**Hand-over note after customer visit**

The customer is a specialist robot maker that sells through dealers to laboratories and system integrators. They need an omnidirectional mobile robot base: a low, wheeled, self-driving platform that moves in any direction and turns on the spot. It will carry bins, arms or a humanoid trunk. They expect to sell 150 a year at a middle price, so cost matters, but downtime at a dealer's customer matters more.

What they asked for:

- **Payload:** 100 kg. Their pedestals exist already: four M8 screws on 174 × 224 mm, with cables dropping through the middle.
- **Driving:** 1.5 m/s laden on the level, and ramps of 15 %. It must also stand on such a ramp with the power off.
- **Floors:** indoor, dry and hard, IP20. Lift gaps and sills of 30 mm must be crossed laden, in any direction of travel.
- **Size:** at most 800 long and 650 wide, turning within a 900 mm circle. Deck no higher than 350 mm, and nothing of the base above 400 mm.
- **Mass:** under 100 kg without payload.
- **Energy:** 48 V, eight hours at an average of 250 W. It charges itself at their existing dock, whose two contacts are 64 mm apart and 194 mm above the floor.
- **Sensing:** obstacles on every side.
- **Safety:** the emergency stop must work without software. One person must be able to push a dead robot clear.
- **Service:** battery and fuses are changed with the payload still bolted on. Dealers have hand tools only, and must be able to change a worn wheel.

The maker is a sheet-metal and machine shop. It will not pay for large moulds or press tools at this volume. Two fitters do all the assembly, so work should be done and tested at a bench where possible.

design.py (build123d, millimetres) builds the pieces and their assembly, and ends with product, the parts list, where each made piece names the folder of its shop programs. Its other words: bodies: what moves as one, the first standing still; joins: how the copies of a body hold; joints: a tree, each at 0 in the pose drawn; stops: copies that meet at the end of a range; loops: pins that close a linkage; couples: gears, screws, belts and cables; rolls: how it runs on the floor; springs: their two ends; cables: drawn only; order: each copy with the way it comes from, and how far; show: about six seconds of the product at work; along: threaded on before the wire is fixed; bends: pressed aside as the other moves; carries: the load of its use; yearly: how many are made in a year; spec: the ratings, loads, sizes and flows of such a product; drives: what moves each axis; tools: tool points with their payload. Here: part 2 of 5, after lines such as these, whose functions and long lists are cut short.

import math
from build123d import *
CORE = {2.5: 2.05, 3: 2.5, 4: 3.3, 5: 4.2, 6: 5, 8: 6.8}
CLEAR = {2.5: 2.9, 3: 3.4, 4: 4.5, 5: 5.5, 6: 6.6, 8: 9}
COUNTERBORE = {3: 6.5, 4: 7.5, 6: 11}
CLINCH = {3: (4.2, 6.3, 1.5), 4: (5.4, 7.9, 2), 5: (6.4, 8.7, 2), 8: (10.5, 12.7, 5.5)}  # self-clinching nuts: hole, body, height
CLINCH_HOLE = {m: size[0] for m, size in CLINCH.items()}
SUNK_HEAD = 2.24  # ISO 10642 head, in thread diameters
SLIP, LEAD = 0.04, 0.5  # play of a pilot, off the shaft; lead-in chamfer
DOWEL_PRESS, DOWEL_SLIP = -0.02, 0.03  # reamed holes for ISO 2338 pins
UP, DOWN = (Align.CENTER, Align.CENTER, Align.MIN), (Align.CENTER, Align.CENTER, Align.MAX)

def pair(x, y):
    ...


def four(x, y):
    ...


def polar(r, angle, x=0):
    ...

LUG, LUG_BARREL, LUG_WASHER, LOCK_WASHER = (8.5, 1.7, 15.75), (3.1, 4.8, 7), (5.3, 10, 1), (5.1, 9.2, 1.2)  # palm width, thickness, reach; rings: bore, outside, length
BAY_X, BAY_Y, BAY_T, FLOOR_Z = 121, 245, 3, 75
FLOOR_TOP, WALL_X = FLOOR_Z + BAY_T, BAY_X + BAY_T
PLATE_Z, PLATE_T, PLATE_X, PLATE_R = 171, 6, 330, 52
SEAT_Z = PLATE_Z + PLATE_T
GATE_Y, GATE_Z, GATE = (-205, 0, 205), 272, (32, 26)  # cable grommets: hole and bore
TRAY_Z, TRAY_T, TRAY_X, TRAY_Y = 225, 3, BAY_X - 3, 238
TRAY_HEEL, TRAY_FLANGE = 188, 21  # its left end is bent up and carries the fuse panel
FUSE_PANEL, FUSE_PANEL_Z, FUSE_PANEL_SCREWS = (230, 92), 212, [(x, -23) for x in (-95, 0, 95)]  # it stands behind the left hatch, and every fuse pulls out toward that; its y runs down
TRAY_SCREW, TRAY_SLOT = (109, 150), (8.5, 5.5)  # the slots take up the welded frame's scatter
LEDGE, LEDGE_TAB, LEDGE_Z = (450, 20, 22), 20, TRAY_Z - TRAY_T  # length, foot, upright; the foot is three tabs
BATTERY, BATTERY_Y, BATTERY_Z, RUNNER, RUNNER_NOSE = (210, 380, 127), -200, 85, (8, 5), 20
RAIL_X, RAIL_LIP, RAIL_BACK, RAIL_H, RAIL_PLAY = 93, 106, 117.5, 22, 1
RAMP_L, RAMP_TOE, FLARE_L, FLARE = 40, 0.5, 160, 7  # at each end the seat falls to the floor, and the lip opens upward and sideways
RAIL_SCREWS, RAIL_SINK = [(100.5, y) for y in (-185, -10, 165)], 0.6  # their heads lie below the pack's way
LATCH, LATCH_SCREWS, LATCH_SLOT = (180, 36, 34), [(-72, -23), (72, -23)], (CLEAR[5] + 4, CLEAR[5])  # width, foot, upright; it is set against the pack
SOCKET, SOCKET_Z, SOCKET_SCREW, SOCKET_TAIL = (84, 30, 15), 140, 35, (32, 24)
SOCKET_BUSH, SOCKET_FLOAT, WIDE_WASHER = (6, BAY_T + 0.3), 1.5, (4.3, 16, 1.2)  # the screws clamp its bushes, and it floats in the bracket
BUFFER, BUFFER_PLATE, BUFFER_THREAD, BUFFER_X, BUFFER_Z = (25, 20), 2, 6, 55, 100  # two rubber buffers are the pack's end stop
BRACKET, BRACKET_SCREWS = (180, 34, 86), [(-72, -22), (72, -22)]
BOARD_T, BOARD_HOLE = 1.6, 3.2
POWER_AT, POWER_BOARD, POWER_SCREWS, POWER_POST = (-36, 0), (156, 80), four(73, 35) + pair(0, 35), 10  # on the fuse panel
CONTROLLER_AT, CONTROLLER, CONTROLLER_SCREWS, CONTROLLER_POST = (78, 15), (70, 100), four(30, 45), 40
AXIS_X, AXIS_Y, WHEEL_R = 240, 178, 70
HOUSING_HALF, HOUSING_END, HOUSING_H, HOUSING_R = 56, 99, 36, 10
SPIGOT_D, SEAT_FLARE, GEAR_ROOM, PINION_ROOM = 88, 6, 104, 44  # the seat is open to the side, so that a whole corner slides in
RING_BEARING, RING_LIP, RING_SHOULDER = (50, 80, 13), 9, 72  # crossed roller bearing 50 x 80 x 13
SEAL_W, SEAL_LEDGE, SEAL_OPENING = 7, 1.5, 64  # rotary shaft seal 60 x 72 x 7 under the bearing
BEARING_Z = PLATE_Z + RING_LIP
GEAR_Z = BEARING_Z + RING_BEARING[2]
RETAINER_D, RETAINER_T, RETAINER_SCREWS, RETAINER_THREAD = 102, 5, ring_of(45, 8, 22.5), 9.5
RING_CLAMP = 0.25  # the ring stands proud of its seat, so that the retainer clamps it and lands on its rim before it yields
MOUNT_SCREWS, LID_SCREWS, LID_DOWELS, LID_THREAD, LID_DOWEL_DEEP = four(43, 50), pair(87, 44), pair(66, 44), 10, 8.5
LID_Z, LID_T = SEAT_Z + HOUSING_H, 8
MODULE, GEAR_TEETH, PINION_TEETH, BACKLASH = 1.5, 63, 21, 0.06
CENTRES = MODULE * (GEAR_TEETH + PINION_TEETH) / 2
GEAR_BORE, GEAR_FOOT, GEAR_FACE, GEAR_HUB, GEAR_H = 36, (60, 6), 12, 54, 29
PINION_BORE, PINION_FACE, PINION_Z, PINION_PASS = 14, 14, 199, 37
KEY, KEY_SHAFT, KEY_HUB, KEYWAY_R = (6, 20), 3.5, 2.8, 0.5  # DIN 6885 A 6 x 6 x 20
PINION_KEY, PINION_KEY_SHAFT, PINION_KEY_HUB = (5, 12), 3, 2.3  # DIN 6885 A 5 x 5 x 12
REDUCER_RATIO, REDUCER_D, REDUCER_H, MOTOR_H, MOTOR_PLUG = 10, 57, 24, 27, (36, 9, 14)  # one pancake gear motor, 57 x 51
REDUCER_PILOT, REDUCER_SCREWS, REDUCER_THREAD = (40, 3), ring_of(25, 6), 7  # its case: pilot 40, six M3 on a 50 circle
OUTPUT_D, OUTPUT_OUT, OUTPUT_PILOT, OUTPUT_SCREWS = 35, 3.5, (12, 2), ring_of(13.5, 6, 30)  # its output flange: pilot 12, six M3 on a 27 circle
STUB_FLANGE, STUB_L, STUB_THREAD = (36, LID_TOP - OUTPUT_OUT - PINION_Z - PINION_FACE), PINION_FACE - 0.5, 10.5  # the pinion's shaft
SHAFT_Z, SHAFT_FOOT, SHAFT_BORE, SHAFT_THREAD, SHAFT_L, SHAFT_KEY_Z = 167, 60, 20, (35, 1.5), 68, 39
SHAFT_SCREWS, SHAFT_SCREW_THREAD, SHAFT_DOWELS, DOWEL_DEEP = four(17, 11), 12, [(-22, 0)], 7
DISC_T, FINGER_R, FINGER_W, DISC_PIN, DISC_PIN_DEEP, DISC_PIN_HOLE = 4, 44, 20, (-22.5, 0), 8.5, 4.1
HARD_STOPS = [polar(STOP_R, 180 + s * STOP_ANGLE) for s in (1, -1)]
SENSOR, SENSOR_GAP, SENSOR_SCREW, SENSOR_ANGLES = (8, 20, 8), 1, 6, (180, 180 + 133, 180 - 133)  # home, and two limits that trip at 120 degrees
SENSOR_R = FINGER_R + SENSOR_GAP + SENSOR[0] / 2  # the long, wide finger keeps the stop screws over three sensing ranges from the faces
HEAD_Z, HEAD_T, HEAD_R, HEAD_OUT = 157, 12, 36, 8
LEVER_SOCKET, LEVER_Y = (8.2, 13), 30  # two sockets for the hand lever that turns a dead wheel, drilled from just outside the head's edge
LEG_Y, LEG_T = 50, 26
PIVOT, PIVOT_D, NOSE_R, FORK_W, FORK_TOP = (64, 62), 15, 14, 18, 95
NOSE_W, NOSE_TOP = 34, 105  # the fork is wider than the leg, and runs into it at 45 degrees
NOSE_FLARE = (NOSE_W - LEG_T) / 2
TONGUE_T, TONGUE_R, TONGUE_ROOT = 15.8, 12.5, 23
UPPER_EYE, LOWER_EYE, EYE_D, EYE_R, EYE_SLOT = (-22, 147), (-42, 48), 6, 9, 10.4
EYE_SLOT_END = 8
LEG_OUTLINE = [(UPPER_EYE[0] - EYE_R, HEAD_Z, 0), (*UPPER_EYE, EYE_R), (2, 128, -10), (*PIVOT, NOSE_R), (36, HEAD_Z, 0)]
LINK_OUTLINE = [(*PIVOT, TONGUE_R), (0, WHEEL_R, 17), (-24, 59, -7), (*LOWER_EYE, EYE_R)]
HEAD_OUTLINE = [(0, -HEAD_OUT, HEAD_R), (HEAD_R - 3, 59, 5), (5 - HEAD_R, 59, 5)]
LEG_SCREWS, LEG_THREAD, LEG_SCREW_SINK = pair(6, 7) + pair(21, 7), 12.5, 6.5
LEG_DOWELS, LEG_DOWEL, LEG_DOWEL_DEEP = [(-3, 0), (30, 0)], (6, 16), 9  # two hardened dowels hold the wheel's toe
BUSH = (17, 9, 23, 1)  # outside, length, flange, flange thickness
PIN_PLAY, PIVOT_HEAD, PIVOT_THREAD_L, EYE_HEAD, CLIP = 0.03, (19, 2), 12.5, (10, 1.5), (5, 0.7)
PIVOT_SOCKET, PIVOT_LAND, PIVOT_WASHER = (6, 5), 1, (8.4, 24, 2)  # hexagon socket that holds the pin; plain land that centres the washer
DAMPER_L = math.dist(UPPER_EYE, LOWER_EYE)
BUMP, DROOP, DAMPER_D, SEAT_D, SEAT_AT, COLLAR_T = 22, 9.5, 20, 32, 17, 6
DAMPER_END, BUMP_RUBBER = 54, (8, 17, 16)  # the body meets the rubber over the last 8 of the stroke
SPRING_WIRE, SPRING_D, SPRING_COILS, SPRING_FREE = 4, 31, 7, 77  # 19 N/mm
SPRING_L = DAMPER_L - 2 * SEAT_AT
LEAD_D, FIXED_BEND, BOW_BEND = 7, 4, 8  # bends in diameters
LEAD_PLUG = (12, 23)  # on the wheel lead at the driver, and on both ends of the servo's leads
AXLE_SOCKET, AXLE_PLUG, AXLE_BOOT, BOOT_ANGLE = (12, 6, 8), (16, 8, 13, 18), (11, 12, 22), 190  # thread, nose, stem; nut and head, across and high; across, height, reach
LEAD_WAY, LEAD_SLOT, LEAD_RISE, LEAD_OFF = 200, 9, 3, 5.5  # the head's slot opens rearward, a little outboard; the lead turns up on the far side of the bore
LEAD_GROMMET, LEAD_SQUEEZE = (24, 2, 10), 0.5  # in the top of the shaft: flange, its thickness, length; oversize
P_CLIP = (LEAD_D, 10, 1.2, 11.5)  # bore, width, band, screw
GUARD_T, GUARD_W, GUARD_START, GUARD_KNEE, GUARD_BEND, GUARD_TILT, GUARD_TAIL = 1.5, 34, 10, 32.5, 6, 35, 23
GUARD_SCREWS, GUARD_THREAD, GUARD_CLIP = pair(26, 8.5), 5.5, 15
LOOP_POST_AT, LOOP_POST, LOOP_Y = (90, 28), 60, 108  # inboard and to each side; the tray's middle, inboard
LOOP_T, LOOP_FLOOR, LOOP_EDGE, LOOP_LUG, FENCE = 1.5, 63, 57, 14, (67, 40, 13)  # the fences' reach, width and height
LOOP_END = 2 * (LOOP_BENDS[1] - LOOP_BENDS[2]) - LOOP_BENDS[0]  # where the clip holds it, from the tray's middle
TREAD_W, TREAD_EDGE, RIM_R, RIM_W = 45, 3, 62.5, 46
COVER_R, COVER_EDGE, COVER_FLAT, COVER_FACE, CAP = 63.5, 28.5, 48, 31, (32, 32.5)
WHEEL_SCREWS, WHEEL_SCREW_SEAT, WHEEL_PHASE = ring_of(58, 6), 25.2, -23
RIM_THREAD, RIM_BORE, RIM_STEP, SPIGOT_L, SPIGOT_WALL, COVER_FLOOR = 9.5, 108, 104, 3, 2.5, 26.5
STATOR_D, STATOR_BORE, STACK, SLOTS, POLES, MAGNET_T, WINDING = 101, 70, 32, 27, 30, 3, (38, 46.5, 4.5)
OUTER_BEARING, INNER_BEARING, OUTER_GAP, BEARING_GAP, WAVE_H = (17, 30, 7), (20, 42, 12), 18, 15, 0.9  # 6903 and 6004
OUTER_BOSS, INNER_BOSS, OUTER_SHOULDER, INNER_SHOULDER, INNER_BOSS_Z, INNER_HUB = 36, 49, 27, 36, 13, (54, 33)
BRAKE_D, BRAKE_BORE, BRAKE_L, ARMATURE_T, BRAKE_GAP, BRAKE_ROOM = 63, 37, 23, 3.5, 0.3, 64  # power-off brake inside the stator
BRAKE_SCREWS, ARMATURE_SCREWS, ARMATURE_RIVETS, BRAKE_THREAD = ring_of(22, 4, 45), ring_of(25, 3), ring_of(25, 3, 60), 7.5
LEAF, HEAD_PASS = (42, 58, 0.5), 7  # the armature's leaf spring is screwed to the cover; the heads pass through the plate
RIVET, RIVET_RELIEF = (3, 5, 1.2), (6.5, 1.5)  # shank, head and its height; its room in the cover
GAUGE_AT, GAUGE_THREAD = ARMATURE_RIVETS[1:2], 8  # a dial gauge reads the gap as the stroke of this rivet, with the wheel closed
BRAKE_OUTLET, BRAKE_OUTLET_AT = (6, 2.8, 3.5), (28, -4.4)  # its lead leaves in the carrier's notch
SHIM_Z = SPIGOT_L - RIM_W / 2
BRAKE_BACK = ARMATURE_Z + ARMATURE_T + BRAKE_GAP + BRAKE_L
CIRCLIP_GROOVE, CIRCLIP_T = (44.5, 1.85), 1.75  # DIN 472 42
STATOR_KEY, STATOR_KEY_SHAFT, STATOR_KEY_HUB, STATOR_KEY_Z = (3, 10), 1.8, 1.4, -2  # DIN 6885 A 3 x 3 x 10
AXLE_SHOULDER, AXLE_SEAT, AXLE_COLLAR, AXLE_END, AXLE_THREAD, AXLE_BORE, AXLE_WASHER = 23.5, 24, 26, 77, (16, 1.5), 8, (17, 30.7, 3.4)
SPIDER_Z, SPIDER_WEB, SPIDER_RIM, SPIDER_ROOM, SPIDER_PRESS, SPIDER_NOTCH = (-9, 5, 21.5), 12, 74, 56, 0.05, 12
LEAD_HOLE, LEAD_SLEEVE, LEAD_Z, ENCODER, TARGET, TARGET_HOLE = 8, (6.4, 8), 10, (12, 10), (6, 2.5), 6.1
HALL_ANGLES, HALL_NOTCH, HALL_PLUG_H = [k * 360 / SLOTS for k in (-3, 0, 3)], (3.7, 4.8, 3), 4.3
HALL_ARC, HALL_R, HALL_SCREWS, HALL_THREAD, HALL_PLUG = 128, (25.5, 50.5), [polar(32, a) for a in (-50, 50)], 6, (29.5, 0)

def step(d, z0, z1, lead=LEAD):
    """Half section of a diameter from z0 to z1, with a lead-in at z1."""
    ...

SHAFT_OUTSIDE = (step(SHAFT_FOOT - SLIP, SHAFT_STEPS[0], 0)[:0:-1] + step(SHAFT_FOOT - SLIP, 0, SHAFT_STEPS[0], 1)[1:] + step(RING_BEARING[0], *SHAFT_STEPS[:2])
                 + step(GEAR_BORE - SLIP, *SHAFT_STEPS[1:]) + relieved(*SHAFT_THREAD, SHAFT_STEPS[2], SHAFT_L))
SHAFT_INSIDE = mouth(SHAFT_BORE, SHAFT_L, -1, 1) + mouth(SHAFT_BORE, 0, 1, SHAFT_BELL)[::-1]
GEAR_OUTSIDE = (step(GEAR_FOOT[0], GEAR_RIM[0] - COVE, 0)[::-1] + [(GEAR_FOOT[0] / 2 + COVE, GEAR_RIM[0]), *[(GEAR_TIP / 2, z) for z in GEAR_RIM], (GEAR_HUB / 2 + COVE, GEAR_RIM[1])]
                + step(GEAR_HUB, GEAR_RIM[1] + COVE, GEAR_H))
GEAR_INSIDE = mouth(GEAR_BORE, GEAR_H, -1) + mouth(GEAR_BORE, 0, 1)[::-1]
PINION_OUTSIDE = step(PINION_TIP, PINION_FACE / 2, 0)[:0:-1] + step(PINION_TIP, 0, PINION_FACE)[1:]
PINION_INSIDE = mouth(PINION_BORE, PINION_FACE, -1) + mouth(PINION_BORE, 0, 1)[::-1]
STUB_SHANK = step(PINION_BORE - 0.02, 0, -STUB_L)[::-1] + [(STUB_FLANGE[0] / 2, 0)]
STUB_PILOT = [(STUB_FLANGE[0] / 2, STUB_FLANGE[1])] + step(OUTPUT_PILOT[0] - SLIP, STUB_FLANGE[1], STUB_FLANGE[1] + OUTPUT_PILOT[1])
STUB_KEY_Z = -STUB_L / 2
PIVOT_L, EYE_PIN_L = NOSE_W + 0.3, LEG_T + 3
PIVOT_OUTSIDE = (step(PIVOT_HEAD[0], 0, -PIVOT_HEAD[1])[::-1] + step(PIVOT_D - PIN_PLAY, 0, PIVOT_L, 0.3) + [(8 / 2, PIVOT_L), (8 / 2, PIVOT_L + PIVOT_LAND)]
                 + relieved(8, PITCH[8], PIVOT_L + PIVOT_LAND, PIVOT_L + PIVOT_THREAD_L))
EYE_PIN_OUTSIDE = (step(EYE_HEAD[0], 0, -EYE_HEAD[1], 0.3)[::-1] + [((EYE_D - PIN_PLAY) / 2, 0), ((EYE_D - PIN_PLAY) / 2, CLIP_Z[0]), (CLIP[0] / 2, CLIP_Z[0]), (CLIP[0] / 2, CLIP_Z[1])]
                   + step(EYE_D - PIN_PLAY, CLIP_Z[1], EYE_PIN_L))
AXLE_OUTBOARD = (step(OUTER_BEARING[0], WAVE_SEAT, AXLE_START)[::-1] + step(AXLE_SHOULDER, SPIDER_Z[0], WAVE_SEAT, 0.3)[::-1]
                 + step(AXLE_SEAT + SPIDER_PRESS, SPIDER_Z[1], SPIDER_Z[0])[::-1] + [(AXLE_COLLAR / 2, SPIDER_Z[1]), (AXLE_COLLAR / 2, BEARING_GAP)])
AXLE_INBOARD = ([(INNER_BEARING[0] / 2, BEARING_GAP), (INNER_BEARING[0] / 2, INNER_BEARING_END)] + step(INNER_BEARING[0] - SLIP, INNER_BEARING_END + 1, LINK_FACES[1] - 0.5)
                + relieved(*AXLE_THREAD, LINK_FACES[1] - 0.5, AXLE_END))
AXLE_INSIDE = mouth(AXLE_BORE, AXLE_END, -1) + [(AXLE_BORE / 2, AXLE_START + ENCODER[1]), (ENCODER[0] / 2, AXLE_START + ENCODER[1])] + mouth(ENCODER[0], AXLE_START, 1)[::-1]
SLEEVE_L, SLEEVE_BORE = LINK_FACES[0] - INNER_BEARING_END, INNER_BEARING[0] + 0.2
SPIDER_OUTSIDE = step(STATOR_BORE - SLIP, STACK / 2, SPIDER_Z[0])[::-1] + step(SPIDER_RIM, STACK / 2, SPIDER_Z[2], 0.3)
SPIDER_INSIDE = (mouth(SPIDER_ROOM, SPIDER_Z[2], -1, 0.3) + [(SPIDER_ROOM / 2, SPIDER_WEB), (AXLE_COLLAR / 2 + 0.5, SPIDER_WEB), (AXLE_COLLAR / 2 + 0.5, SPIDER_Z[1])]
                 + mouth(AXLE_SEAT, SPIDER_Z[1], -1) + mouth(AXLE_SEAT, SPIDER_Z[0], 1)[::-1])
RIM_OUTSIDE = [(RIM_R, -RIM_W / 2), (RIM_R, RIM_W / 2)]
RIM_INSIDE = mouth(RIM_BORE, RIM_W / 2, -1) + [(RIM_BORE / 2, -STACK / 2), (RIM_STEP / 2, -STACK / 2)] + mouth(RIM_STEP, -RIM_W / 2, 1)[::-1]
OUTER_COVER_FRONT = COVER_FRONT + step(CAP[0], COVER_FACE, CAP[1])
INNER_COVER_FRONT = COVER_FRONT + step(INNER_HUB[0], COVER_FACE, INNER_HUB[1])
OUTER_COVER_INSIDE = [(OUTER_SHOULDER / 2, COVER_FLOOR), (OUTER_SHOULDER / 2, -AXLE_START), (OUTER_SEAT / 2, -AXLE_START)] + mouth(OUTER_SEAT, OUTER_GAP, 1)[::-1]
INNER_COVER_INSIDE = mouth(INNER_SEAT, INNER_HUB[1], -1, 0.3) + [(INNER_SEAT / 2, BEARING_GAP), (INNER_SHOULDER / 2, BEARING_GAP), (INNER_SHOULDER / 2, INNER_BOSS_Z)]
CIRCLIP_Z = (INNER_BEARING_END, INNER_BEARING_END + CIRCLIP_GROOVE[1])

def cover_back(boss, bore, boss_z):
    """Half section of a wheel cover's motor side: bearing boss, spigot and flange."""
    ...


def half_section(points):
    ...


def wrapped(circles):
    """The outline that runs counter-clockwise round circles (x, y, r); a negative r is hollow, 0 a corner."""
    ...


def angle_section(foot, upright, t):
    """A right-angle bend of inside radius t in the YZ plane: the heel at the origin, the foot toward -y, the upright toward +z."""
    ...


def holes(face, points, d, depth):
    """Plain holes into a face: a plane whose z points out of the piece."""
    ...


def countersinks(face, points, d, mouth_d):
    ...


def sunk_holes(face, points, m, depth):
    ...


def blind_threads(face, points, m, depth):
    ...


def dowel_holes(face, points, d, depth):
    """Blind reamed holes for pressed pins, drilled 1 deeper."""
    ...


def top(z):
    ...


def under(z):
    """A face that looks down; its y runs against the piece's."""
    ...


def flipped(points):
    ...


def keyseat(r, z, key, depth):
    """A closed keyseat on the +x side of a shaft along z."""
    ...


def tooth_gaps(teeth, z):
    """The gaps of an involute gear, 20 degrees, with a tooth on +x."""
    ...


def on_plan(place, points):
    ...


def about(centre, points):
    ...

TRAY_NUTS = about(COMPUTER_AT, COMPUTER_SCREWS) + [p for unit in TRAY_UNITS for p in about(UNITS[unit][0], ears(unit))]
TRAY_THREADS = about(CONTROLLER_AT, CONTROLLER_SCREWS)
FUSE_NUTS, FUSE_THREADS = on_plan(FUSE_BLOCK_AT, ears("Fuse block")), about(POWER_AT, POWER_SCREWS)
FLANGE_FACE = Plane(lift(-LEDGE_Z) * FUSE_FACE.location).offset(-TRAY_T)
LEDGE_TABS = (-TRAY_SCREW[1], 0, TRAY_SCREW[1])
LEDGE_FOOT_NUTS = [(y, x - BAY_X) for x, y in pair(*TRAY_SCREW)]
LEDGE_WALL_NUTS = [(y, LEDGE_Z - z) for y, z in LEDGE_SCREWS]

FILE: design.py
def make_tray():
    with BuildPart() as tray:
        with Locations((0, TRAY_HEEL)):
            add(extrude(angle_section(TRAY_HEEL + TRAY_Y, TRAY_FLANGE, TRAY_T), amount=TRAY_X, both=True, mode=Mode.PRIVATE))
        fillet(tray.edges().filter_by(Axis.Z).group_by(Axis.Y)[0], 3)
        with BuildSketch():
            with Locations(*four(*TRAY_SCREW)):
                SlotOverall(*TRAY_SLOT)
        extrude(amount=TRAY_T, mode=Mode.SUBTRACT)
        for face, points, d in ((top(TRAY_T), TRAY_NUTS, CLINCH_HOLE[4]), (top(TRAY_T), TRAY_THREADS, 3), (FLANGE_FACE, FUSE_PANEL_SCREWS, CLINCH_HOLE[4])):
            holes(face, points, d, TRAY_T)
    return tray.part


def make_fuse_panel():
    with BuildPart() as panel:
        with BuildSketch():
            RectangleRounded(*FUSE_PANEL, 3)
        extrude(amount=TRAY_T)
        sunk_holes(top(TRAY_T), FUSE_PANEL_SCREWS, 4, TRAY_T)
        holes(top(TRAY_T), FUSE_NUTS, CLINCH_HOLE[4], TRAY_T)
        holes(top(TRAY_T), FUSE_THREADS, 3, TRAY_T)
    return panel.part


def make_tray_ledge():
    length, foot, upright = LEDGE
    with BuildPart() as ledge:
        tab = extrude(angle_section(foot, upright, TRAY_T), amount=LEDGE_TAB / 2, both=True, mode=Mode.PRIVATE)
        with Locations((0, 0, upright)):
            Box(length, TRAY_T, upright - 2 * TRAY_T, align=(Align.CENTER, Align.MAX, Align.MAX))
        with Locations(*[(x, 0) for x in LEDGE_TABS]):
            add(tab)
        holes(top(TRAY_T), LEDGE_FOOT_NUTS, CLINCH_HOLE[4], TRAY_T)
        holes(Plane.XZ.offset(TRAY_T), LEDGE_WALL_NUTS, CLINCH_HOLE[4], TRAY_T)
    return ledge.part


RAIL_SEAT, RAIL_GROOVE_X = BATTERY_Z - FLOOR_TOP, BATTERY[0] / 2 + RUNNER[0] + RAIL_PLAY
RAIL_ROOF = RAIL_SEAT + RUNNER[1] + RAIL_PLAY
RAIL_SECTION = [(RAIL_X, 0), (RAIL_BACK, 0), (RAIL_BACK, RAIL_H), (RAIL_LIP, RAIL_H), (RAIL_LIP, RAIL_ROOF), (RAIL_GROOVE_X, RAIL_ROOF), (RAIL_GROOVE_X, RAIL_SEAT), (RAIL_X, RAIL_SEAT)]
RAIL_MIDDLE, RAIL_L = BATTERY_Y + BATTERY[1] / 2, BATTERY[1] + 2 * RAMP_L
RAIL_HOLES = [(x, y - RAIL_MIDDLE) for x, y in RAIL_SCREWS]
RAIL_END = RAIL_L / 2
RAIL_RAMP, RAIL_FLARE = [(RAIL_END, RAMP_TOE), (RAIL_END - RAMP_L, RAIL_SEAT)], [(RAIL_END, RAIL_ROOF + FLARE), (RAIL_END - FLARE_L, RAIL_ROOF)]  # y and z
RAIL_MOUTH = [(RAIL_LIP + FLARE, RAIL_END), (RAIL_LIP, RAIL_END - RAMP_L)]  # x and y


def make_battery_rail():
    with BuildPart() as rail:
        extrude(half_section(RAIL_SECTION), amount=RAIL_END, both=True)
        with BuildSketch(Plane.YZ.offset(RAIL_GROOVE_X)) as ramps:
            Polygon(*RAIL_RAMP[::-1], *RAIL_FLARE, align=None)
            mirror(about=Plane.YZ)
        extrude(ramps.sketch, amount=RAIL_GROOVE_X - RAIL_X, dir=(-1, 0, 0), mode=Mode.SUBTRACT)
        with BuildSketch(top(RAIL_ROOF)) as mouths:
            Polygon(*RAIL_MOUTH[::-1], (RAIL_LIP, RAIL_END), align=None)
            mirror(about=Plane.XZ)
        extrude(mouths.sketch, amount=RAIL_H, dir=(0, 0, 1), mode=Mode.SUBTRACT)
        holes(top(RAIL_SEAT), RAIL_HOLES, CLEAR[4], RAIL_SEAT)
        countersinks(top(RAIL_SEAT), RAIL_HOLES, CLEAR[4], SUNK_HEAD * 4 + 2 * RAIL_SINK)
    return rail.part


def make_battery_latch():
    with BuildPart() as latch:
        extrude(angle_section(*LATCH[1:], BAY_T), amount=LATCH[0] / 2, both=True)
        with BuildSketch():
            with Locations(*LATCH_SCREWS):
                SlotOverall(*LATCH_SLOT, rotation=90)
        extrude(amount=BAY_T, mode=Mode.SUBTRACT)
    return latch.part


SOCKET_SCREWS = [(-SOCKET_SCREW, 0), (SOCKET_SCREW, 0)]
SOCKET_HOLE, SOCKET_WINDOW = SOCKET_BUSH[0] + 2 * SOCKET_FLOAT, [size + 2 * SOCKET_FLOAT + 1 for size in SOCKET_TAIL]
BUFFERS_AT = [(s * BUFFER_X, BUFFER_Z - SOCKET_Z) for s in (-1, 1)]


def make_socket_bracket():
    back = Plane.XZ.offset(BAY_T).shift_origin((0, -BAY_T, SOCKET_Z - FLOOR_TOP))
    with BuildPart() as bracket:
        extrude(angle_section(*BRACKET[1:], BAY_T), amount=BRACKET[0] / 2, both=True)
        holes(top(BAY_T), BRACKET_SCREWS, CLEAR[5], BAY_T)
        holes(back, SOCKET_SCREWS, SOCKET_HOLE, BAY_T)
        holes(back, BUFFERS_AT, CLEAR[6], BAY_T)
        with BuildSketch(back):
            RectangleRounded(*SOCKET_WINDOW, 3)
        extrude(amount=-BAY_T, mode=Mode.SUBTRACT)
    return bracket.part


# ---- Steering unit
ROOM_FLOOR, LIP_Z, SEAL_Z = GEAR_Z - RING_CLAMP - SEAT_Z, BEARING_Z - SEAT_Z, SEAL_LEDGE - PLATE_T


def housing_outline():
    with BuildSketch() as outline:
        with Locations(((HOUSING_END - HOUSING_HALF) / 2, 0)):
            RectangleRounded(HOUSING_END + HOUSING_HALF, 2 * HOUSING_HALF, HOUSING_R)
    return outline.sketch


def make_steering_housing():
    with BuildPart() as housing:
        extrude(housing_outline(), amount=HOUSING_H)
        Cylinder((SPIGOT_D - SLIP) / 2, PLATE_T, align=DOWN)
        chamfer(housing.edges().group_by(Axis.Z)[0], LEAD)
        face = top(HOUSING_H)
        holes(face, [(0, 0)], GEAR_ROOM, HOUSING_H - ROOM_FLOOR)
        holes(face, [(CENTRES, 0)], PINION_ROOM, HOUSING_H - ROOM_FLOOR)
        holes(face, [(0, 0)], RING_BEARING[1], HOUSING_H - LIP_Z)
        countersinks(top(ROOM_FLOOR), [(0, 0)], RING_BEARING[1], RING_BEARING[1] + 2 * LEAD)
        holes(face, [(0, 0)], RING_SHOULDER, HOUSING_H - SEAL_Z)
        countersinks(top(LIP_Z), [(0, 0)], RING_SHOULDER, RING_SHOULDER + 2 * LEAD)
        holes(face, [(0, 0)], SEAL_OPENING, HOUSING_H + PLATE_T)
        blind_threads(top(ROOM_FLOOR), RETAINER_SCREWS, 4, RETAINER_THREAD)
        holes(face, MOUNT_SCREWS, CLEAR[6], HOUSING_H)
        blind_threads(face, LID_SCREWS, 5, LID_THREAD)
        dowel_holes(face, LID_DOWELS, 5, LID_DOWEL_DEEP)
    return housing.part


SENSOR_THREADS = [p for a in SENSOR_ANGLES for p in on_plan(Rot(0, 0, a), pair(SENSOR_R, SENSOR_SCREW))]
LID_BORE, PILOT_DEEP = GEAR_HUB + 1, REDUCER_PILOT[1] + 0.3


def make_steering_lid():
    with BuildPart() as lid:
        extrude(housing_outline(), amount=LID_T)
        face = top(LID_T)
        holes(face, [(0, 0)], LID_BORE, LID_T)
        holes(face, [(CENTRES, 0)], PINION_PASS, LID_T)
        holes(face, [(CENTRES, 0)], REDUCER_PILOT[0], PILOT_DEEP)
        countersinks(face, [(CENTRES, 0)], REDUCER_PILOT[0], REDUCER_PILOT[0] + 2 * LEAD)
        sunk_holes(under(0), about((CENTRES, 0), REDUCER_SCREWS), 3, LID_T)
        for points, d in ((MOUNT_SCREWS, CLEAR[6]), (LID_SCREWS, CLEAR[5]), (LID_DOWELS, 5 + DOWEL_SLIP), (HARD_STOPS, 5), (SENSOR_THREADS, 3), (pair(*LOOP_POST_AT), 4)):
            holes(face, points, d, LID_T)
    return lid.part


def make_bearing_retainer():
    with BuildPart() as retainer:
        with BuildSketch():
            Circle(RETAINER_D / 2)
            Circle(RING_SHOULDER / 2, mode=Mode.SUBTRACT)
        extrude(amount=RETAINER_T)
        sunk_holes(top(RETAINER_T), RETAINER_SCREWS, 4, RETAINER_T)
    return retainer.part


def make_steering_shaft():
    with BuildPart() as shaft:
        revolve(half_section(SHAFT_OUTSIDE + SHAFT_INSIDE), Axis.Z)
        keyseat(GEAR_BORE / 2, SHAFT_KEY_Z, KEY, KEY_SHAFT)
        blind_threads(under(0), SHAFT_SCREWS, 6, SHAFT_SCREW_THREAD)
        dowel_holes(under(0), SHAFT_DOWELS, 5, DOWEL_DEEP)
    return shaft.part


def keyway(bore, width, depth, length, at=(0, 0, 0)):
    """A broached keyway on the +x side of a bore along z."""
    with BuildSketch(Plane(at)) as section:
        Rectangle(bore / 2 + depth, width, align=(Align.MIN, Align.CENTER))
        fillet(section.vertices().group_by(Axis.X)[-1], KEYWAY_R)
    extrude(section.sketch, amount=length, both=True, mode=Mode.SUBTRACT)


def make_steering_gear():
    with BuildPart() as gear:
        revolve(half_section(GEAR_OUTSIDE + GEAR_INSIDE), Axis.Z)
        keyway(GEAR_BORE, KEY[0], KEY_HUB, GEAR_H)
        dowel_holes(top(GEAR_H), [DISC_PIN], 4, DISC_PIN_DEEP)
        extrude(tooth_gaps(GEAR_TEETH, GEAR_FOOT[1]), amount=GEAR_FACE, dir=(0, 0, 1), mode=Mode.SUBTRACT)
    return gear.part


def make_pinion():
    with BuildPart() as pinion:
        revolve(half_section(PINION_OUTSIDE + PINION_INSIDE), Axis.Z)
        keyway(PINION_BORE, PINION_KEY[0], PINION_KEY_HUB, PINION_FACE)
        extrude(tooth_gaps(PINION_TEETH, 0), amount=PINION_FACE, dir=(0, 0, 1), mode=Mode.SUBTRACT)
    return pinion.part


def make_pinion_shaft():
    with BuildPart() as shaft:
        revolve(half_section([(0, -STUB_L), *STUB_SHANK, *STUB_PILOT, (0, STUB_PILOT[-1][1])]), Axis.Z)
        keyseat(PINION_BORE / 2, STUB_KEY_Z, PINION_KEY, PINION_KEY_SHAFT)
        blind_threads(under(-STUB_L), [(0, 0)], 5, STUB_THREAD)
        sunk_holes(under(0), OUTPUT_SCREWS, 3, STUB_FLANGE[1])
    return shaft.part


def make_limit_disc():
    with BuildPart() as disc:
        with BuildSketch() as outline:
            Circle(FINGER_R)
            Rectangle(2 * FINGER_R, FINGER_W, align=(Align.MAX, Align.CENTER), mode=Mode.INTERSECT)
            Circle(GEAR_HUB / 2)
            fillet([v for v in outline.vertices() if abs(abs(v.Y) - FINGER_W / 2) < 0.01], 1)
            Circle(SHAFT_THREAD[0] / 2 + 0.2, mode=Mode.SUBTRACT)
        extrude(amount=DISC_T)
        holes(top(DISC_T), [DISC_PIN], DISC_PIN_HOLE, DISC_T)
    return disc.part


LOOP_SCREWS, LOOP_NUT, FENCE_TURNS = [(x, y - LOOP_Y) for y, x in pair(*LOOP_POST_AT)], (0, LOOP_END - P_CLIP[3]), (-90, 0, 90)


def loop_floor():
    """The loop tray without its fences; y is inboard."""
    with BuildSketch() as outline:
        Circle(LOOP_FLOOR)
        split(bisect_by=Plane.XZ.offset(LOOP_EDGE), keep=Keep.BOTTOM)
        SlotCenterPoint((0, LOOP_END), LOOP_NUT, LOOP_LUG)
        with Locations(*LOOP_SCREWS):
            Circle(CLEAR[4] / 2, mode=Mode.SUBTRACT)
    return outline.sketch


def make_loop_tray():
    reach, width, high = FENCE
    with BuildPart() as tray:
        extrude(loop_floor(), amount=LOOP_T)
        fence = extrude(angle_section(high, high, LOOP_T), amount=width / 2, both=True, mode=Mode.PRIVATE)
        with Locations(*[Rot(0, 0, turn) * Pos(0, reach) for turn in FENCE_TURNS]):
            add(fence)
        holes(top(LOOP_T), [LOOP_NUT], CLINCH_HOLE[4], LOOP_T)
    return tray.part


# ---- Carrier and suspension
HEAD_LEG_SCREWS = about((0, LEG_Y), LEG_SCREWS)
HEAD_DOWELS = {LEG_DOWEL[0]: about((0, LEG_Y), LEG_DOWELS), 5: on_plan(Rot(0, 0, 90), SHAFT_DOWELS)}
HEAD_SHAFT_SCREWS, HEAD_GUARD_SCREWS = on_plan(Rot(0, 0, 90), SHAFT_SCREWS), on_plan(Rot(0, 0, LEAD_WAY), GUARD_SCREWS)
HEAD_RECESS = HEAD_Z + HEAD_T - SHAFT_Z


def make_right_head():
    with BuildPart() as head:
        extrude(wrapped(HEAD_OUTLINE), amount=HEAD_T)
        face = top(HEAD_T)
        holes(face, [(0, 0)], SHAFT_FOOT, HEAD_RECESS)
        countersinks(face, [(0, 0)], SHAFT_FOOT, SHAFT_FOOT + 2 * LEAD)
        holes(face, [(0, 0)], SHAFT_BORE, HEAD_T)
        Box(2 * HEAD_R, LEAD_SLOT, HEAD_T, rotation=(0, 0, LEAD_WAY), align=(Align.MIN, Align.CENTER, Align.MIN), mode=Mode.SUBTRACT)
        sunk_holes(under(0), HEAD_SHAFT_SCREWS, 6, HEAD_T)
        holes(face, HEAD_LEG_SCREWS, CLEAR[6], HEAD_T)
        holes(face, HEAD_LEG_SCREWS, COUNTERBORE[6], LEG_SCREW_SINK)
        for d, points in HEAD_DOWELS.items():
            holes(face, points, d + DOWEL_SLIP, HEAD_T)
        blind_threads(under(0), flipped(HEAD_GUARD_SCREWS), 3, GUARD_THREAD)
        holes(Plane.XZ.offset(HEAD_R + HEAD_OUT + 1), [(0, HEAD_T / 2)], *LEVER_SOCKET)
        holes(Plane.YZ.offset(HEAD_R + 2), [(LEVER_Y, HEAD_T / 2)], *LEVER_SOCKET)
    return head.part


def make_left_head():
    with BuildPart() as head:
        add(mirror(make_right_head(), Plane.XZ, mode=Mode.PRIVATE))
    return head.part


TAIL_FACE, TAIL_HOLES = Plane(Pos(GUARD_KNEE, 0) * Rot(0, GUARD_TILT, 0)), pair(GUARD_CLIP, P_CLIP[3])  # a hole for either hand


def make_cable_guard():  # z = 0 lies on the head, and x runs out along its slot
    knee = GUARD_T * math.tan(math.radians(GUARD_TILT / 2))
    tail = [TAIL_FACE.from_local_coords((GUARD_TAIL, 0, z)) for z in (0, -GUARD_T)]
    with BuildPart() as guard:
        with BuildSketch(Plane.XZ) as section:
            Polygon((GUARD_START, -GUARD_T), (GUARD_KNEE - knee, -GUARD_T), *[(p.X, p.Z) for p in tail[::-1]], (GUARD_KNEE, 0), (GUARD_START, 0), align=None)
            for corner, r in (((GUARD_KNEE, 0, 0), GUARD_BEND + GUARD_T), ((GUARD_KNEE - knee, -GUARD_T, 0), GUARD_BEND)):
                fillet(section.vertices().sort_by_distance(corner)[0], r)
        extrude(amount=GUARD_W / 2, both=True)
        holes(top(0), GUARD_SCREWS, CLEAR[3], GUARD_T)
        holes(TAIL_FACE, TAIL_HOLES, CLINCH_HOLE[4], GUARD_T)
    return guard.part


def eye_slot(eye):
    """The slot for a damper's eye, open to the rear, in a piece whose y is the height."""
    with BuildSketch(Plane.XZ.offset(-eye[1])) as slot:
        SlotCenterPoint((eye[0] - EYE_R, 0), (eye[0] + EYE_SLOT_END, 0), EYE_SLOT)
    extrude(slot.sketch, amount=2 * EYE_R, both=True, mode=Mode.SUBTRACT)


def seats(points, d, thickness):
    """Reamed holes across a leg or link, chamfered at both ends."""
    holes(top(thickness / 2), points, d, thickness)
    countersinks(top(thickness / 2), points, d, d + 0.6)
    countersinks(under(-thickness / 2), flipped(points), d, d + 0.6)


LEG_TOP = Plane(origin=(0, HEAD_Z, 0), x_dir=(1, 0, 0), z_dir=(0, 1, 0))


def make_leg():  # y is the height
    with BuildPart() as leg:
        extrude(wrapped(LEG_OUTLINE), amount=NOSE_W / 2, both=True)
        with BuildSketch(Plane.YZ):
            Polygon((NOSE_TOP, NOSE_W / 2), (NOSE_TOP + NOSE_FLARE, LEG_T / 2), (HEAD_Z, LEG_T / 2), (HEAD_Z, NOSE_W / 2), align=None)
            mirror(about=Plane.XZ)
        extrude(amount=2 * PIVOT[0], both=True, mode=Mode.SUBTRACT)
        seats([PIVOT], BUSH[0], NOSE_W)
        seats([UPPER_EYE], EYE_D, LEG_T)
        with Locations((TONGUE_ROOT, FORK_TOP)):
            Box(PIVOT[0], FORK_TOP, FORK_W, align=(Align.MIN, Align.MAX, Align.CENTER), mode=Mode.SUBTRACT)
        eye_slot(UPPER_EYE)
        blind_threads(LEG_TOP, LEG_SCREWS, 6, LEG_THREAD)
        dowel_holes(LEG_TOP, LEG_DOWELS, LEG_DOWEL[0], LEG_DOWEL_DEEP)
    return leg.part


def make_swing_link():  # y is the height
    with BuildPart() as link:
        extrude(wrapped(LINK_OUTLINE), amount=LEG_T / 2, both=True)
        with Locations(*[(TONGUE_ROOT, WHEEL_R, s * (TONGUE_T + LEG_T) / 2) for s in (-1, 1)]):
            Box(PIVOT[0], WHEEL_R, LEG_T, align=(Align.MIN, Align.CENTER, Align.CENTER), mode=Mode.SUBTRACT)
        seats([PIVOT], PIVOT_D, TONGUE_T)
        seats([LOWER_EYE], EYE_D, LEG_T)
        seats([(0, WHEEL_R)], INNER_BEARING[0], LEG_T)
        keyway(INNER_BEARING[0], KEY[0], KEY_HUB, LEG_T, (0, WHEEL_R, 0))
        eye_slot(LOWER_EYE)
        holes(Plane.XZ.offset(NOSE_R - PIVOT[1]), [(PIVOT[0], 0)], 4, NOSE_R)  # set screw
    return link.part


def make_pivot_pin():
    with BuildPart() as pin:
        revolve(half_section([(0, PIVOT_OUTSIDE[0][1]), *PIVOT_OUTSIDE, (0, PIVOT_OUTSIDE[-1][1])]), Axis.Z)
        holes(under(-PIVOT_HEAD[1]), [(0, 0)], PIVOT_SOCKET[0], PIVOT_SOCKET[1] + 1)
        with BuildSketch(top(-PIVOT_HEAD[1])):
            RegularPolygon(PIVOT_SOCKET[0] / 2, 6, major_radius=False)
        extrude(amount=PIVOT_SOCKET[1], mode=Mode.SUBTRACT)
    return pin.part


def make_damper_pin():
    with BuildPart() as pin:
        revolve(half_section([(0, EYE_PIN_OUTSIDE[0][1]), *EYE_PIN_OUTSIDE, (0, EYE_PIN_L)]), Axis.Z)
    return pin.part


def make_spring():
    with BuildPart() as spring:
        Cylinder(SPRING_D / 2, SPRING_L, align=UP)
        holes(top(SPRING_L), [(0, 0)], SPRING_D - 2 * SPRING_WIRE, SPRING_L)
    return spring.part


def make_preload_ring():  # knurled, M20 x 1
    with BuildPart() as collar:
        Cylinder(SEAT_D / 2, COLLAR_T, align=UP)
        chamfer(collar.edges().filter_by(GeomType.CIRCLE), LEAD)
        holes(top(COLLAR_T), [(0, 0)], DAMPER_D, COLLAR_T)
        holes(Plane.YZ.offset(SEAT_D / 2), [(0, COLLAR_T / 2)], 3, SEAT_D / 2)  # set screw
    return collar.part

# ---- Hub motor
def make_axle():
    with BuildPart() as axle:
        revolve(half_section(AXLE_OUTBOARD + AXLE_INBOARD + AXLE_INSIDE), Axis.Z)
        keyseat(INNER_BEARING[0] / 2, LEG_Y, KEY, KEY_SHAFT)
        holes(Plane.YZ.offset(AXLE_COLLAR / 2), [(0, LEAD_Z)], LEAD_HOLE, AXLE_COLLAR / 2)
    return axle.part


def make_axle_sleeve():
    with BuildPart() as sleeve:
        Cylinder(AXLE_COLLAR / 2, SLEEVE_L, align=UP)
        holes(top(SLEEVE_L), [(0, 0)], SLEEVE_BORE, SLEEVE_L)
        chamfer(sleeve.edges().filter_by(GeomType.CIRCLE), 0.3)
    return sleeve.part


def make_stator_carrier():
    with BuildPart() as carrier:
        revolve(half_section(SPIDER_OUTSIDE + SPIDER_INSIDE), Axis.Z)
        with BuildSketch(top(SPIDER_Z[0])):  # room for the brake, round its pilot
            Circle(BRAKE_ROOM / 2)
            Circle((BRAKE_BORE - SLIP) / 2, mode=Mode.SUBTRACT)
        extrude(amount=BRAKE_BACK - SPIDER_Z[0], mode=Mode.SUBTRACT)
        with Locations((0, 0, SPIDER_Z[1] + 1)):  # notch for the leads
            Box(SPIDER_RIM, SPIDER_NOTCH, STACK, align=(Align.MIN, Align.CENTER, Align.MIN), mode=Mode.SUBTRACT)
        sunk_holes(top(SPIDER_WEB), BRAKE_SCREWS, 3, SPIDER_WEB - BRAKE_BACK)
        blind_threads(top(SPIDER_Z[2]), HALL_SCREWS, 3, HALL_THREAD)
        keyseat(STATOR_BORE / 2, STATOR_KEY_Z, STATOR_KEY, STATOR_KEY_SHAFT)
    return carrier.part


def make_rim():
    with BuildPart() as rim:
        revolve(half_section(RIM_OUTSIDE + RIM_INSIDE), Axis.Z)
        for face in (top(RIM_W / 2), under(-RIM_W / 2)):
            blind_threads(face, WHEEL_SCREWS, 4, RIM_THREAD)
    return rim.part


def make_tyre():
    with BuildPart() as tyre:
        Cylinder(WHEEL_R, TREAD_W)
        fillet(tyre.edges().filter_by(GeomType.CIRCLE), TREAD_EDGE)
        Cylinder(RIM_R, TREAD_W, mode=Mode.SUBTRACT)
    return tyre.part


def cover_features(island, bore):
    """The hollow between a cover's middle and its spigot, and the screw holes."""
    with BuildSketch(top(COVER_FLOOR)) as hollow:
        Circle(bore / 2 - SPIGOT_WALL)
        Circle(island / 2, mode=Mode.SUBTRACT)
    extrude(hollow.sketch, amount=-COVER_FLOOR, mode=Mode.SUBTRACT)
    holes(top(COVER_FACE), WHEEL_SCREWS, CLEAR[4], COVER_FACE)
    holes(top(COVER_FACE), WHEEL_SCREWS, COUNTERBORE[4], COVER_FACE - WHEEL_SCREW_SEAT)


def make_outer_cover():
    with BuildPart() as cover:
        revolve(half_section(cover_back(OUTER_BOSS, RIM_STEP, OUTER_GAP) + OUTER_COVER_FRONT + [(0, CAP[1]), (0, COVER_FLOOR)] + OUTER_COVER_INSIDE), Axis.Z)
        cover_features(BRAKE_D, RIM_STEP)
        blind_threads(under(-SHIM_Z), ARMATURE_SCREWS, 3, BRAKE_THREAD)
        holes(under(-SHIM_Z), ARMATURE_RIVETS, *RIVET_RELIEF)
        holes(top(COVER_FACE), GAUGE_AT, 4, GAUGE_THREAD)
        holes(top(COVER_FACE), GAUGE_AT, CORE[4], COVER_FACE + SHIM_Z)
        holes(under(COVER_FLOOR), [(0, 0)], TARGET_HOLE, TARGET[1])
    return cover.part


def make_inner_cover():
    with BuildPart() as cover:
        revolve(half_section(cover_back(INNER_BOSS, RIM_BORE, INNER_BOSS_Z) + INNER_COVER_FRONT + INNER_COVER_INSIDE), Axis.Z)
        holes(top(CIRCLIP_Z[1]), [(0, 0)], *CIRCLIP_GROOVE)
        cover_features(INNER_BOSS, RIM_BORE)
    return cover.part


# ---- Circuit boards
def make_hall_board():
    with BuildPart() as board:
        revolve(half_section([(HALL_R[0], 0), (HALL_R[1], 0), (HALL_R[1], BOARD_T), (HALL_R[0], BOARD_T)]).rotate(Axis.Z, -HALL_ARC / 2), Axis.Z, HALL_ARC)
        holes(top(BOARD_T), HALL_SCREWS, BOARD_HOLE, BOARD_T)
    return board.part


def plain_board(size, screws):
    with BuildPart() as board:
        with BuildSketch():
            RectangleRounded(*size, 3)
        extrude(amount=BOARD_T)
        holes(top(BOARD_T), screws, BOARD_HOLE, BOARD_T)
    return board.part


def make_power_board():
    return plain_board(POWER_BOARD, POWER_SCREWS)


def make_controller_board():
    return plain_board(CONTROLLER, CONTROLLER_SCREWS)


# ---- Bought parts
SCREW_HEADS = {"ISO4762": {3: (5.5, 3), 4: (7, 4), 5: (8.5, 5), 6: (10, 6)}, "ISO7380": {2.5: (4.7, 1.4), 3: (5.7, 1.65), 4: (7.6, 2.2), 5: (9.5, 2.75)}}


def make_screw(standard, m, length):
    with BuildPart() as screw:
        Cylinder(m / 2, length, align=DOWN)
        high = 0
        if standard == "ISO10642":
            Cone(m / 2, SUNK_HEAD * m / 2, (SUNK_HEAD - 1) * m / 2, align=DOWN)
        elif standard != "ISO4026":
            d, high = SCREW_HEADS[standard][m]
            Cylinder(d / 2, high, align=UP)
            fillet(screw.edges().group_by(Axis.Z)[-1], high * (0.8 if standard == "ISO7380" else 0.1))
        with BuildSketch(top(high)):
            RegularPolygon(m * (0.4 if standard == "ISO4762" else 0.27), 6, major_radius=False)
        extrude(amount=-0.4 * m, mode=Mode.SUBTRACT)
    return screw.part


def make_ring(bore, d, high):
    """A washer, pin, insert, magnet or bearing ring that stands on z = 0."""
    with BuildPart() as part:
        Cylinder(d / 2, high, align=UP)
        if bore:
            holes(top(high), [(0, 0)], bore, high)
    return part.part


def make_dowel(d, length):
    with BuildPart() as pin:
        Cylinder(d / 2, length, align=UP)
        chamfer(pin.edges().filter_by(GeomType.CIRCLE), d / 10)
    return pin.part


def make_nut(m, flats, high, collar=0):
    with BuildPart() as nut:
        with BuildSketch():
            RegularPolygon(flats / 2, 6, major_radius=False)
        extrude(amount=high)
        Cylinder(flats / 2 - 0.5, high + collar, align=UP)
        holes(top(high + collar), [(0, 0)], m, high + collar)
    return nut.part


def make_slotted_nut():  # KM7
    with BuildPart() as nut:
        revolve(half_section([(SHAFT_THREAD[0] / 2, 0), (22, 0), (26, 2), (26, 8), (SHAFT_THREAD[0] / 2, 8)]), Axis.Z)
        with PolarLocations(26, 4):
            Box(4, 5, 16, mode=Mode.SUBTRACT)
    return nut.part


STANDOFF_STUD = 6


def make_standoff(m, length):
    with BuildPart() as standoff:
        with BuildSketch():
            RegularPolygon(SCREW_HEADS["ISO4762"][m][0] / 2, 6, major_radius=False)
        extrude(amount=length)
        Cylinder(m / 2, STANDOFF_STUD, align=DOWN)
        holes(top(length), [(0, 0)], m, 2 * m)
    return standoff.part


CLIP_LEGS = 2 * P_CLIP[2] + 0.2


def make_p_clip():
    d, width, t, screw = P_CLIP
    r, bend, upper, end = (d + t) / 2, 1 + t / 2, CLIP_LEGS - t / 2, screw + width / 2
    fall = math.degrees(math.asin((r + t / 2 - upper - bend) / (r + bend)))
    knee = polar(r + bend, fall)[0]
    with BuildPart() as clip:
        with BuildLine(Plane.XZ) as path:
            Line((end, t / 2), (0, t / 2))
            CenterArc((0, r + t / 2), r, -90, -270 - fall)
            CenterArc((knee, upper + bend), bend, 180 - fall, 90 + fall)
            Line((knee, upper), (end, upper))
        with BuildSketch(Plane(origin=(end, 0, t / 2), x_dir=(0, 1, 0), z_dir=(-1, 0, 0))):
            Rectangle(width, t)
        sweep(path=path.line)
        holes(top(CLIP_LEGS), [(screw, 0)], 4.4, CLIP_LEGS)
        fillet(clip.edges().filter_by(Axis.Z).group_by(Axis.X)[-1], 0.4 * width)
    return clip.part


def make_clinch_nut(m):
    (hole, body, high), shank = CLINCH[m], 2.2 if m == 8 else 0.9
    with BuildPart() as nut:
        revolve(half_section([(m / 2, -shank), (hole / 2, -shank), (hole / 2, 0), (body / 2, 0), (body / 2, high), (m / 2, high)]), Axis.Z)
    return nut.part


def make_circlip():
    outer, width, lug, gap, eye = CIRCLIP_GROOVE[0] / 2, 4.1, 5.9, 7.1, 2.5
    turn = math.degrees(math.asin((gap / 2 + eye) / (outer - lug + eye)))
    with BuildPart() as clip:
        with BuildSketch():
            Circle(outer + width)
            with Locations((0, -0.2 * width)):
                Circle(outer - 0.8 * width, mode=Mode.SUBTRACT)
            for side in (-1, 1):
                with Locations(Rot(0, 0, side * turn) * Pos(-side * gap / 4, -outer)):
                    Rectangle(2 * eye + gap / 2, 2 * lug)
            Circle(outer, mode=Mode.INTERSECT)
            Rectangle(gap, 2 * outer, align=(Align.CENTER, Align.MAX), mode=Mode.SUBTRACT)
        extrude(amount=CIRCLIP_T)
        holes(top(CIRCLIP_T), [polar(outer - lug + eye, side * turn - 90) for side in (-1, 1)], eye, CIRCLIP_T)
    return clip.part


NYLON_TIP, NYLON_OUT = (1.5, 1.55), 0.75


def make_ring_screw():
    with BuildPart() as screw:
        with Locations((0, 0, 6)):
            add(make_screw("ISO4026", 3, 6 - NYLON_OUT))
        Cylinder(NYLON_TIP[0] / 2, NYLON_TIP[1], align=UP, mode=Mode.SUBTRACT)
    return screw.part


def make_lead_plug():
    with BuildPart() as plug:
        Cylinder(LEAD_PLUG[0] / 2, LEAD_PLUG[1], align=UP)
        chamfer(plug.edges().group_by(Axis.Z)[-1], 2)
    return plug.part


def make_axle_socket():  # z = 0 is the axle's end
    d, nose, stem = AXLE_SOCKET
    with BuildPart() as socket:
        revolve(half_section([(0, -stem), *step(AXLE_BORE - 0.05, 0, -stem)[::-1], *step(d, 0, nose), (0, nose)]), Axis.Z)
    return socket.part


def make_axle_plug():  # with its coupling nut
    (nut, nut_h, head, high), (boot, boot_z, reach) = AXLE_PLUG, AXLE_BOOT
    with BuildPart() as plug:
        Cylinder(head / 2, high, align=UP)
        fillet(plug.edges().group_by(Axis.Z)[-1], 3)
        Cylinder(nut / 2, nut_h, align=UP)
        with Locations(Pos(0, 0, boot_z) * Rot(0, 90, 0)):
            Cone(boot / 2, LEAD_D / 2 + 1, reach, align=UP)
        holes(under(0), [(0, 0)], AXLE_SOCKET[0], AXLE_SOCKET[1] + 0.5)
    return plug.part


def make_lead_grommet():  # the shaft's bore squeezes it onto the lead
    flange, t, length = LEAD_GROMMET
    with BuildPart() as grommet:
        revolve(half_section([(LEAD_D / 2, -length), *step(SHAFT_BORE + LEAD_SQUEEZE, 0, -length, 1)[::-1], (flange / 2, 0), (flange / 2, t), (LEAD_D / 2, t)]), Axis.Z)
    return grommet.part


def make_lug():
    (width, t, reach), (bore, tube, barrel) = LUG, LUG_BARREL
    with BuildPart() as lug:
        with BuildSketch():
            SlotCenterPoint(((reach - barrel) / 2, 0), (0, 0), width)
            Circle(LUG_WASHER[0] / 2, mode=Mode.SUBTRACT)
        extrude(amount=t)
        with Locations(Pos(reach, 0, tube / 2) * Rot(0, 90, 0)):
            Cylinder(tube / 2, barrel, align=DOWN)
            Cylinder(bore / 2, barrel - 1, align=DOWN, mode=Mode.SUBTRACT)
    return lug.part


def make_lock_washer():  # drawn pressed flat
    with BuildPart() as washer:
        add(make_ring(*LOCK_WASHER))
        Box(LOCK_WASHER[1], 0.3, 4 * LOCK_WASHER[2], align=(Align.MIN, Align.CENTER, Align.CENTER), mode=Mode.SUBTRACT)
    return washer.part


def make_seal():  # the lip is drawn as it sits on the shaft, and faces the grease
    lip, seat = (SHAFT_FOOT - SLIP) / 2, RING_SHOULDER / 2
    with BuildPart() as seal:
        revolve(half_section([(seat - 0.4, 0), (seat, 0.7), (seat, SEAL_W - 0.7), (seat - 0.4, SEAL_W), (seat - 1.6, SEAL_W), (seat - 1.6, 2), (lip + 2, 2),
                              (lip + 2.5, SEAL_W - 0.5), (lip + 1.5, SEAL_W - 0.5), (lip, SEAL_W - 2), (lip + 1.4, 2), (lip + 1.5, 0)]), Axis.Z)
    return seal.part


def make_buffer_plate():
    with BuildPart() as plate:
        Cylinder(BUFFER[0] / 2 - 0.3, BUFFER_PLATE, align=UP)
        Cylinder(4.7, BUFFER_THREAD + 1, align=UP)
        holes(under(0), [(0, 0)], 6, BUFFER_THREAD)
    return plate.part


def make_buffer_rubber():
    with BuildPart() as rubber:
        with Locations((0, 0, BUFFER_PLATE)):
            Cylinder(BUFFER[0] / 2, BUFFER[1] - 2 * BUFFER_PLATE, align=UP)
        with Locations(Location(), Location((0, 0, BUFFER[1]), (180, 0, 0))):
            Cylinder(4.7, BUFFER_THREAD + 1, align=UP, mode=Mode.SUBTRACT)
    return rubber.part


def make_insert():
    with BuildPart() as insert:
        Cylinder(1.75, 5, align=DOWN)
        holes(top(0), [(0, 0)], 2.5, 5)
    return insert.part


def make_thumb_screw():
    with BuildPart() as screw:
        revolve(half_section([(0, -8), (2.5, -8), (2.5, 0), (5, 0), (5, 7.5), (10, 7.5), (10, 11.5), (0, 11.5)]), Axis.Z)
    return screw.part


def make_key(size):
    with BuildPart() as key:
        with BuildSketch():
            SlotOverall(size[1], size[0])
        extrude(amount=size[0])
        chamfer(key.edges().group_by(Axis.Z)[-1], 0.25)
    return key.part


def make_e_clip():
    with BuildPart() as clip:
        with BuildSketch():
            Circle(5.5)
            Circle(CLIP[0] / 2, mode=Mode.SUBTRACT)
            Polygon((0, -1.5), (6, -3), (6, 3), (0, 1.5), align=None, mode=Mode.SUBTRACT)
        extrude(amount=CLIP[1])
    return clip.part


def make_bush():
    d, length, flange, t = BUSH
    with BuildPart() as bush:
        revolve(half_section([(PIVOT_D / 2 + 0.02, t - length), (d / 2, t - length), (d / 2, 0), (flange / 2, 0), (flange / 2, t), (PIVOT_D / 2 + 0.02, t)]), Axis.Z)
    return bush.part


def make_grommet():  # the panel lies under z = 0
    (hole, bore), lip = GATE, 2
    with BuildPart() as grommet:
        with Locations((0, 0, lip / 2), (0, 0, -BAY_T - lip / 2)):
            Cylinder(hole / 2 + lip, lip)
        fillet(grommet.edges(), 0.4 * lip)
        Cylinder(hole / 2, BAY_T, align=DOWN)
        holes(top(lip), [(0, 0)], bore, BAY_T + 2 * lip)
        fillet(grommet.edges().filter_by(GeomType.CIRCLE).filter_by(lambda e: abs(e.radius - bore / 2) < 0.01), 0.2 * lip)
    return grommet.part


def make_wave_washer():
    def crest(r):
        return Edge.make_spline([(*polar(r, a), (WAVE_H - 0.25) / 2 * (1 + math.cos(math.radians(3 * a)))) for a in range(0, 360, 10)], periodic=True)

    with BuildPart() as washer:
        extrude(Face.make_surface_from_curves(crest(8.6), crest(10.75)), amount=0.25, dir=(0, 0, 1))
    return washer.part


def make_bearing_ring(size, outer):
    """A ring of a ball or crossed roller bearing; rollers or balls are a ridge that runs in the other ring's track"""
    bore, d, high = size
    rollers = size == RING_BEARING
    r, ridge = bore / 2 + (0.238 if rollers else 0.16) * (d - bore) + 0.3 * outer, 3.4 if rollers else 1
    track = [(r, high / 2 - ridge), (r + (ridge if rollers else -ridge), high / 2), (r, high / 2 + ridge)]
    with BuildPart() as part:
        seat = d / 2 if outer else bore / 2
        revolve(half_section([(seat, 0), (r, 0), *track, (r, high), (seat, high)]), Axis.Z)
        chamfer(part.edges().filter_by(GeomType.CIRCLE).group_by(SortBy.RADIUS)[-1 if outer else 0], 0.3)
        if outer and not rollers:  # the seals lie below the faces
            for face in (top(high), under(0)):
                holes(face, [(0, 0)], d - 0.25 * (d - bore), 0.4)
    return part.part


def make_stator():
    inner, outer, _ = WINDING
    with BuildPart() as stator:
        with BuildSketch():
            Circle(STATOR_D / 2)
            Circle(STATOR_BORE / 2, mode=Mode.SUBTRACT)
            with PolarLocations(0, SLOTS, 180 / SLOTS):
                Polygon((inner, -2.15), (outer + 1, -3.1), (outer + 2, -1), (STATOR_D, -1), (STATOR_D, 1), (outer + 2, 1), (outer + 1, 3.1), (inner, 2.15), align=None, mode=Mode.SUBTRACT)
        extrude(amount=STACK / 2, both=True)
        countersinks(top(STACK / 2), [(0, 0)], STATOR_BORE, STATOR_BORE + 2 * LEAD)
        keyway(STATOR_BORE, STATOR_KEY[0], STATOR_KEY_HUB, STACK)
        with Locations(*[Rot(0, 0, angle) * Pos(STATOR_D / 2, 0, STACK / 2) for angle in HALL_ANGLES]):
            Box(*HALL_NOTCH, align=(Align.MAX, Align.CENTER, Align.MAX), mode=Mode.SUBTRACT)
    return stator.part


def make_winding():
    inner, outer, overhang = WINDING
    with BuildPart() as winding:
        with BuildSketch(Plane.YZ.offset(inner + 0.3)):
            RectangleRounded(8.6, STACK + 2 * overhang, 3.5)
            Rectangle(4.7, STACK, mode=Mode.SUBTRACT)
        coil = extrude(amount=outer - inner - 0.3, mode=Mode.PRIVATE)
        with PolarLocations(0, SLOTS):
            add(coil)
        with BuildSketch(top(STACK / 2 + 1)):  # star ring and phase joints
            Circle(inner + 1)
            Circle(inner - 0.5, mode=Mode.SUBTRACT)
        extrude(amount=overhang - 1.5)
    return winding.part


def make_magnet_ring():
    with BuildPart() as magnets:
        with BuildSketch():
            Circle(RIM_BORE / 2 - 0.03)
            Circle(RIM_BORE / 2 - MAGNET_T, mode=Mode.SUBTRACT)
            with PolarLocations(RIM_BORE / 2 - MAGNET_T, POLES):
                Rectangle(2 * MAGNET_T - 1, 1, mode=Mode.SUBTRACT)
        extrude(amount=STACK / 2, both=True)
        chamfer(magnets.edges().filter_by(GeomType.CIRCLE).group_by(SortBy.RADIUS)[-1], 0.3)
        countersinks(top(STACK / 2), [(0, 0)], RIM_BORE - 2 * MAGNET_T - 1, RIM_BORE - 2 * MAGNET_T + 2)  # lead-in for the stator
    return magnets.part


def make_brake():  # its back lies on z = 0; a permanent magnet pulls the armature on, and the coil cancels it
    with BuildPart() as brake:
        Cylinder(BRAKE_D / 2, BRAKE_L, align=DOWN)
        holes(top(0), [(0, 0)], BRAKE_BORE, BRAKE_L)
        chamfer(brake.edges().group_by(Axis.Z)[-1], LEAD)
        with Locations(BRAKE_OUTLET_AT):
            Box(*BRAKE_OUTLET, align=UP)
        holes(top(0), BRAKE_SCREWS, 3, BRAKE_THREAD)
    return brake.part


def make_brake_armature():  # it hangs on its three rivets alone, and is drawn released
    with BuildPart() as armature:
        add(make_ring(BRAKE_BORE, BRAKE_D, ARMATURE_T))
        holes(top(ARMATURE_T), ARMATURE_SCREWS, HEAD_PASS, ARMATURE_T)
        with Locations(*ARMATURE_RIVETS):
            Cylinder(RIVET[0] / 2, LEAF[2], align=DOWN)
            with Locations((0, 0, -LEAF[2])):
                Cylinder(RIVET[1] / 2, RIVET[2], align=DOWN)
    return armature.part


def make_brake_leaf():
    with BuildPart() as leaf:
        add(make_ring(*LEAF))
        holes(top(LEAF[2]), ARMATURE_SCREWS, 3.1, LEAF[2])
        holes(top(LEAF[2]), ARMATURE_RIVETS, RIVET[0], LEAF[2])
    return leaf.part


def make_damper_body():
    chamber = SEAT_AT - 4 + BUMP + 4 + DROOP
    with BuildPart() as body:
        revolve(half_section([(0, -10.5), (DAMPER_D / 2, -10.5), (DAMPER_D / 2, -DAMPER_END), (4.03, -DAMPER_END), (4.03, -chamber), (8, -chamber), (8, 4 - SEAT_AT), (0, 4 - SEAT_AT)]), Axis.Z)
        Box(9, 10, 11, align=DOWN)
        Cylinder(7, 10, rotation=(90, 0, 0))
        Cylinder(EYE_D / 2 + 0.02, 10, rotation=(90, 0, 0), mode=Mode.SUBTRACT)
    return body.part


def make_damper_rod():
    piston, guide = DAMPER_L - (SEAT_AT - 4 + BUMP), SPRING_D / 2 - SPRING_WIRE - 0.5
    with BuildPart() as rod:
        revolve(half_section([(0, SEAT_AT - 3), (SEAT_D / 2, SEAT_AT - 3), (SEAT_D / 2, SEAT_AT), (guide, SEAT_AT), (guide, SEAT_AT + 3), (guide - 1, SEAT_AT + 3),
                              (guide - 1, SEAT_AT), (4, SEAT_AT), (4, piston - 4), (7.96, piston - 4), (7.96, piston), (0, piston)]), Axis.Z)
        Box(9, 10, SEAT_AT - 2, align=UP)
        Cylinder(7, 10, rotation=(90, 0, 0))
        Cylinder(EYE_D / 2 + 0.02, 10, rotation=(90, 0, 0), mode=Mode.SUBTRACT)
    return rod.part


def make_reducer_case():
    with BuildPart() as case:
        Cylinder(REDUCER_D / 2, REDUCER_H, align=UP)
        Cylinder((REDUCER_PILOT[0] - SLIP) / 2, REDUCER_PILOT[1], align=DOWN)
        revolve(half_section([(0, -OUTPUT_OUT), (OUTPUT_D / 2 + 0.03, -OUTPUT_OUT), (OUTPUT_D / 2 + 0.03, 7.9), (21, 7.9), (21, 20.1), (4.03, 20.1), (4.03, REDUCER_H), (0, REDUCER_H)]),
                Axis.Z, mode=Mode.SUBTRACT)
        holes(under(0), REDUCER_SCREWS, 3, REDUCER_THREAD)
    return case.part
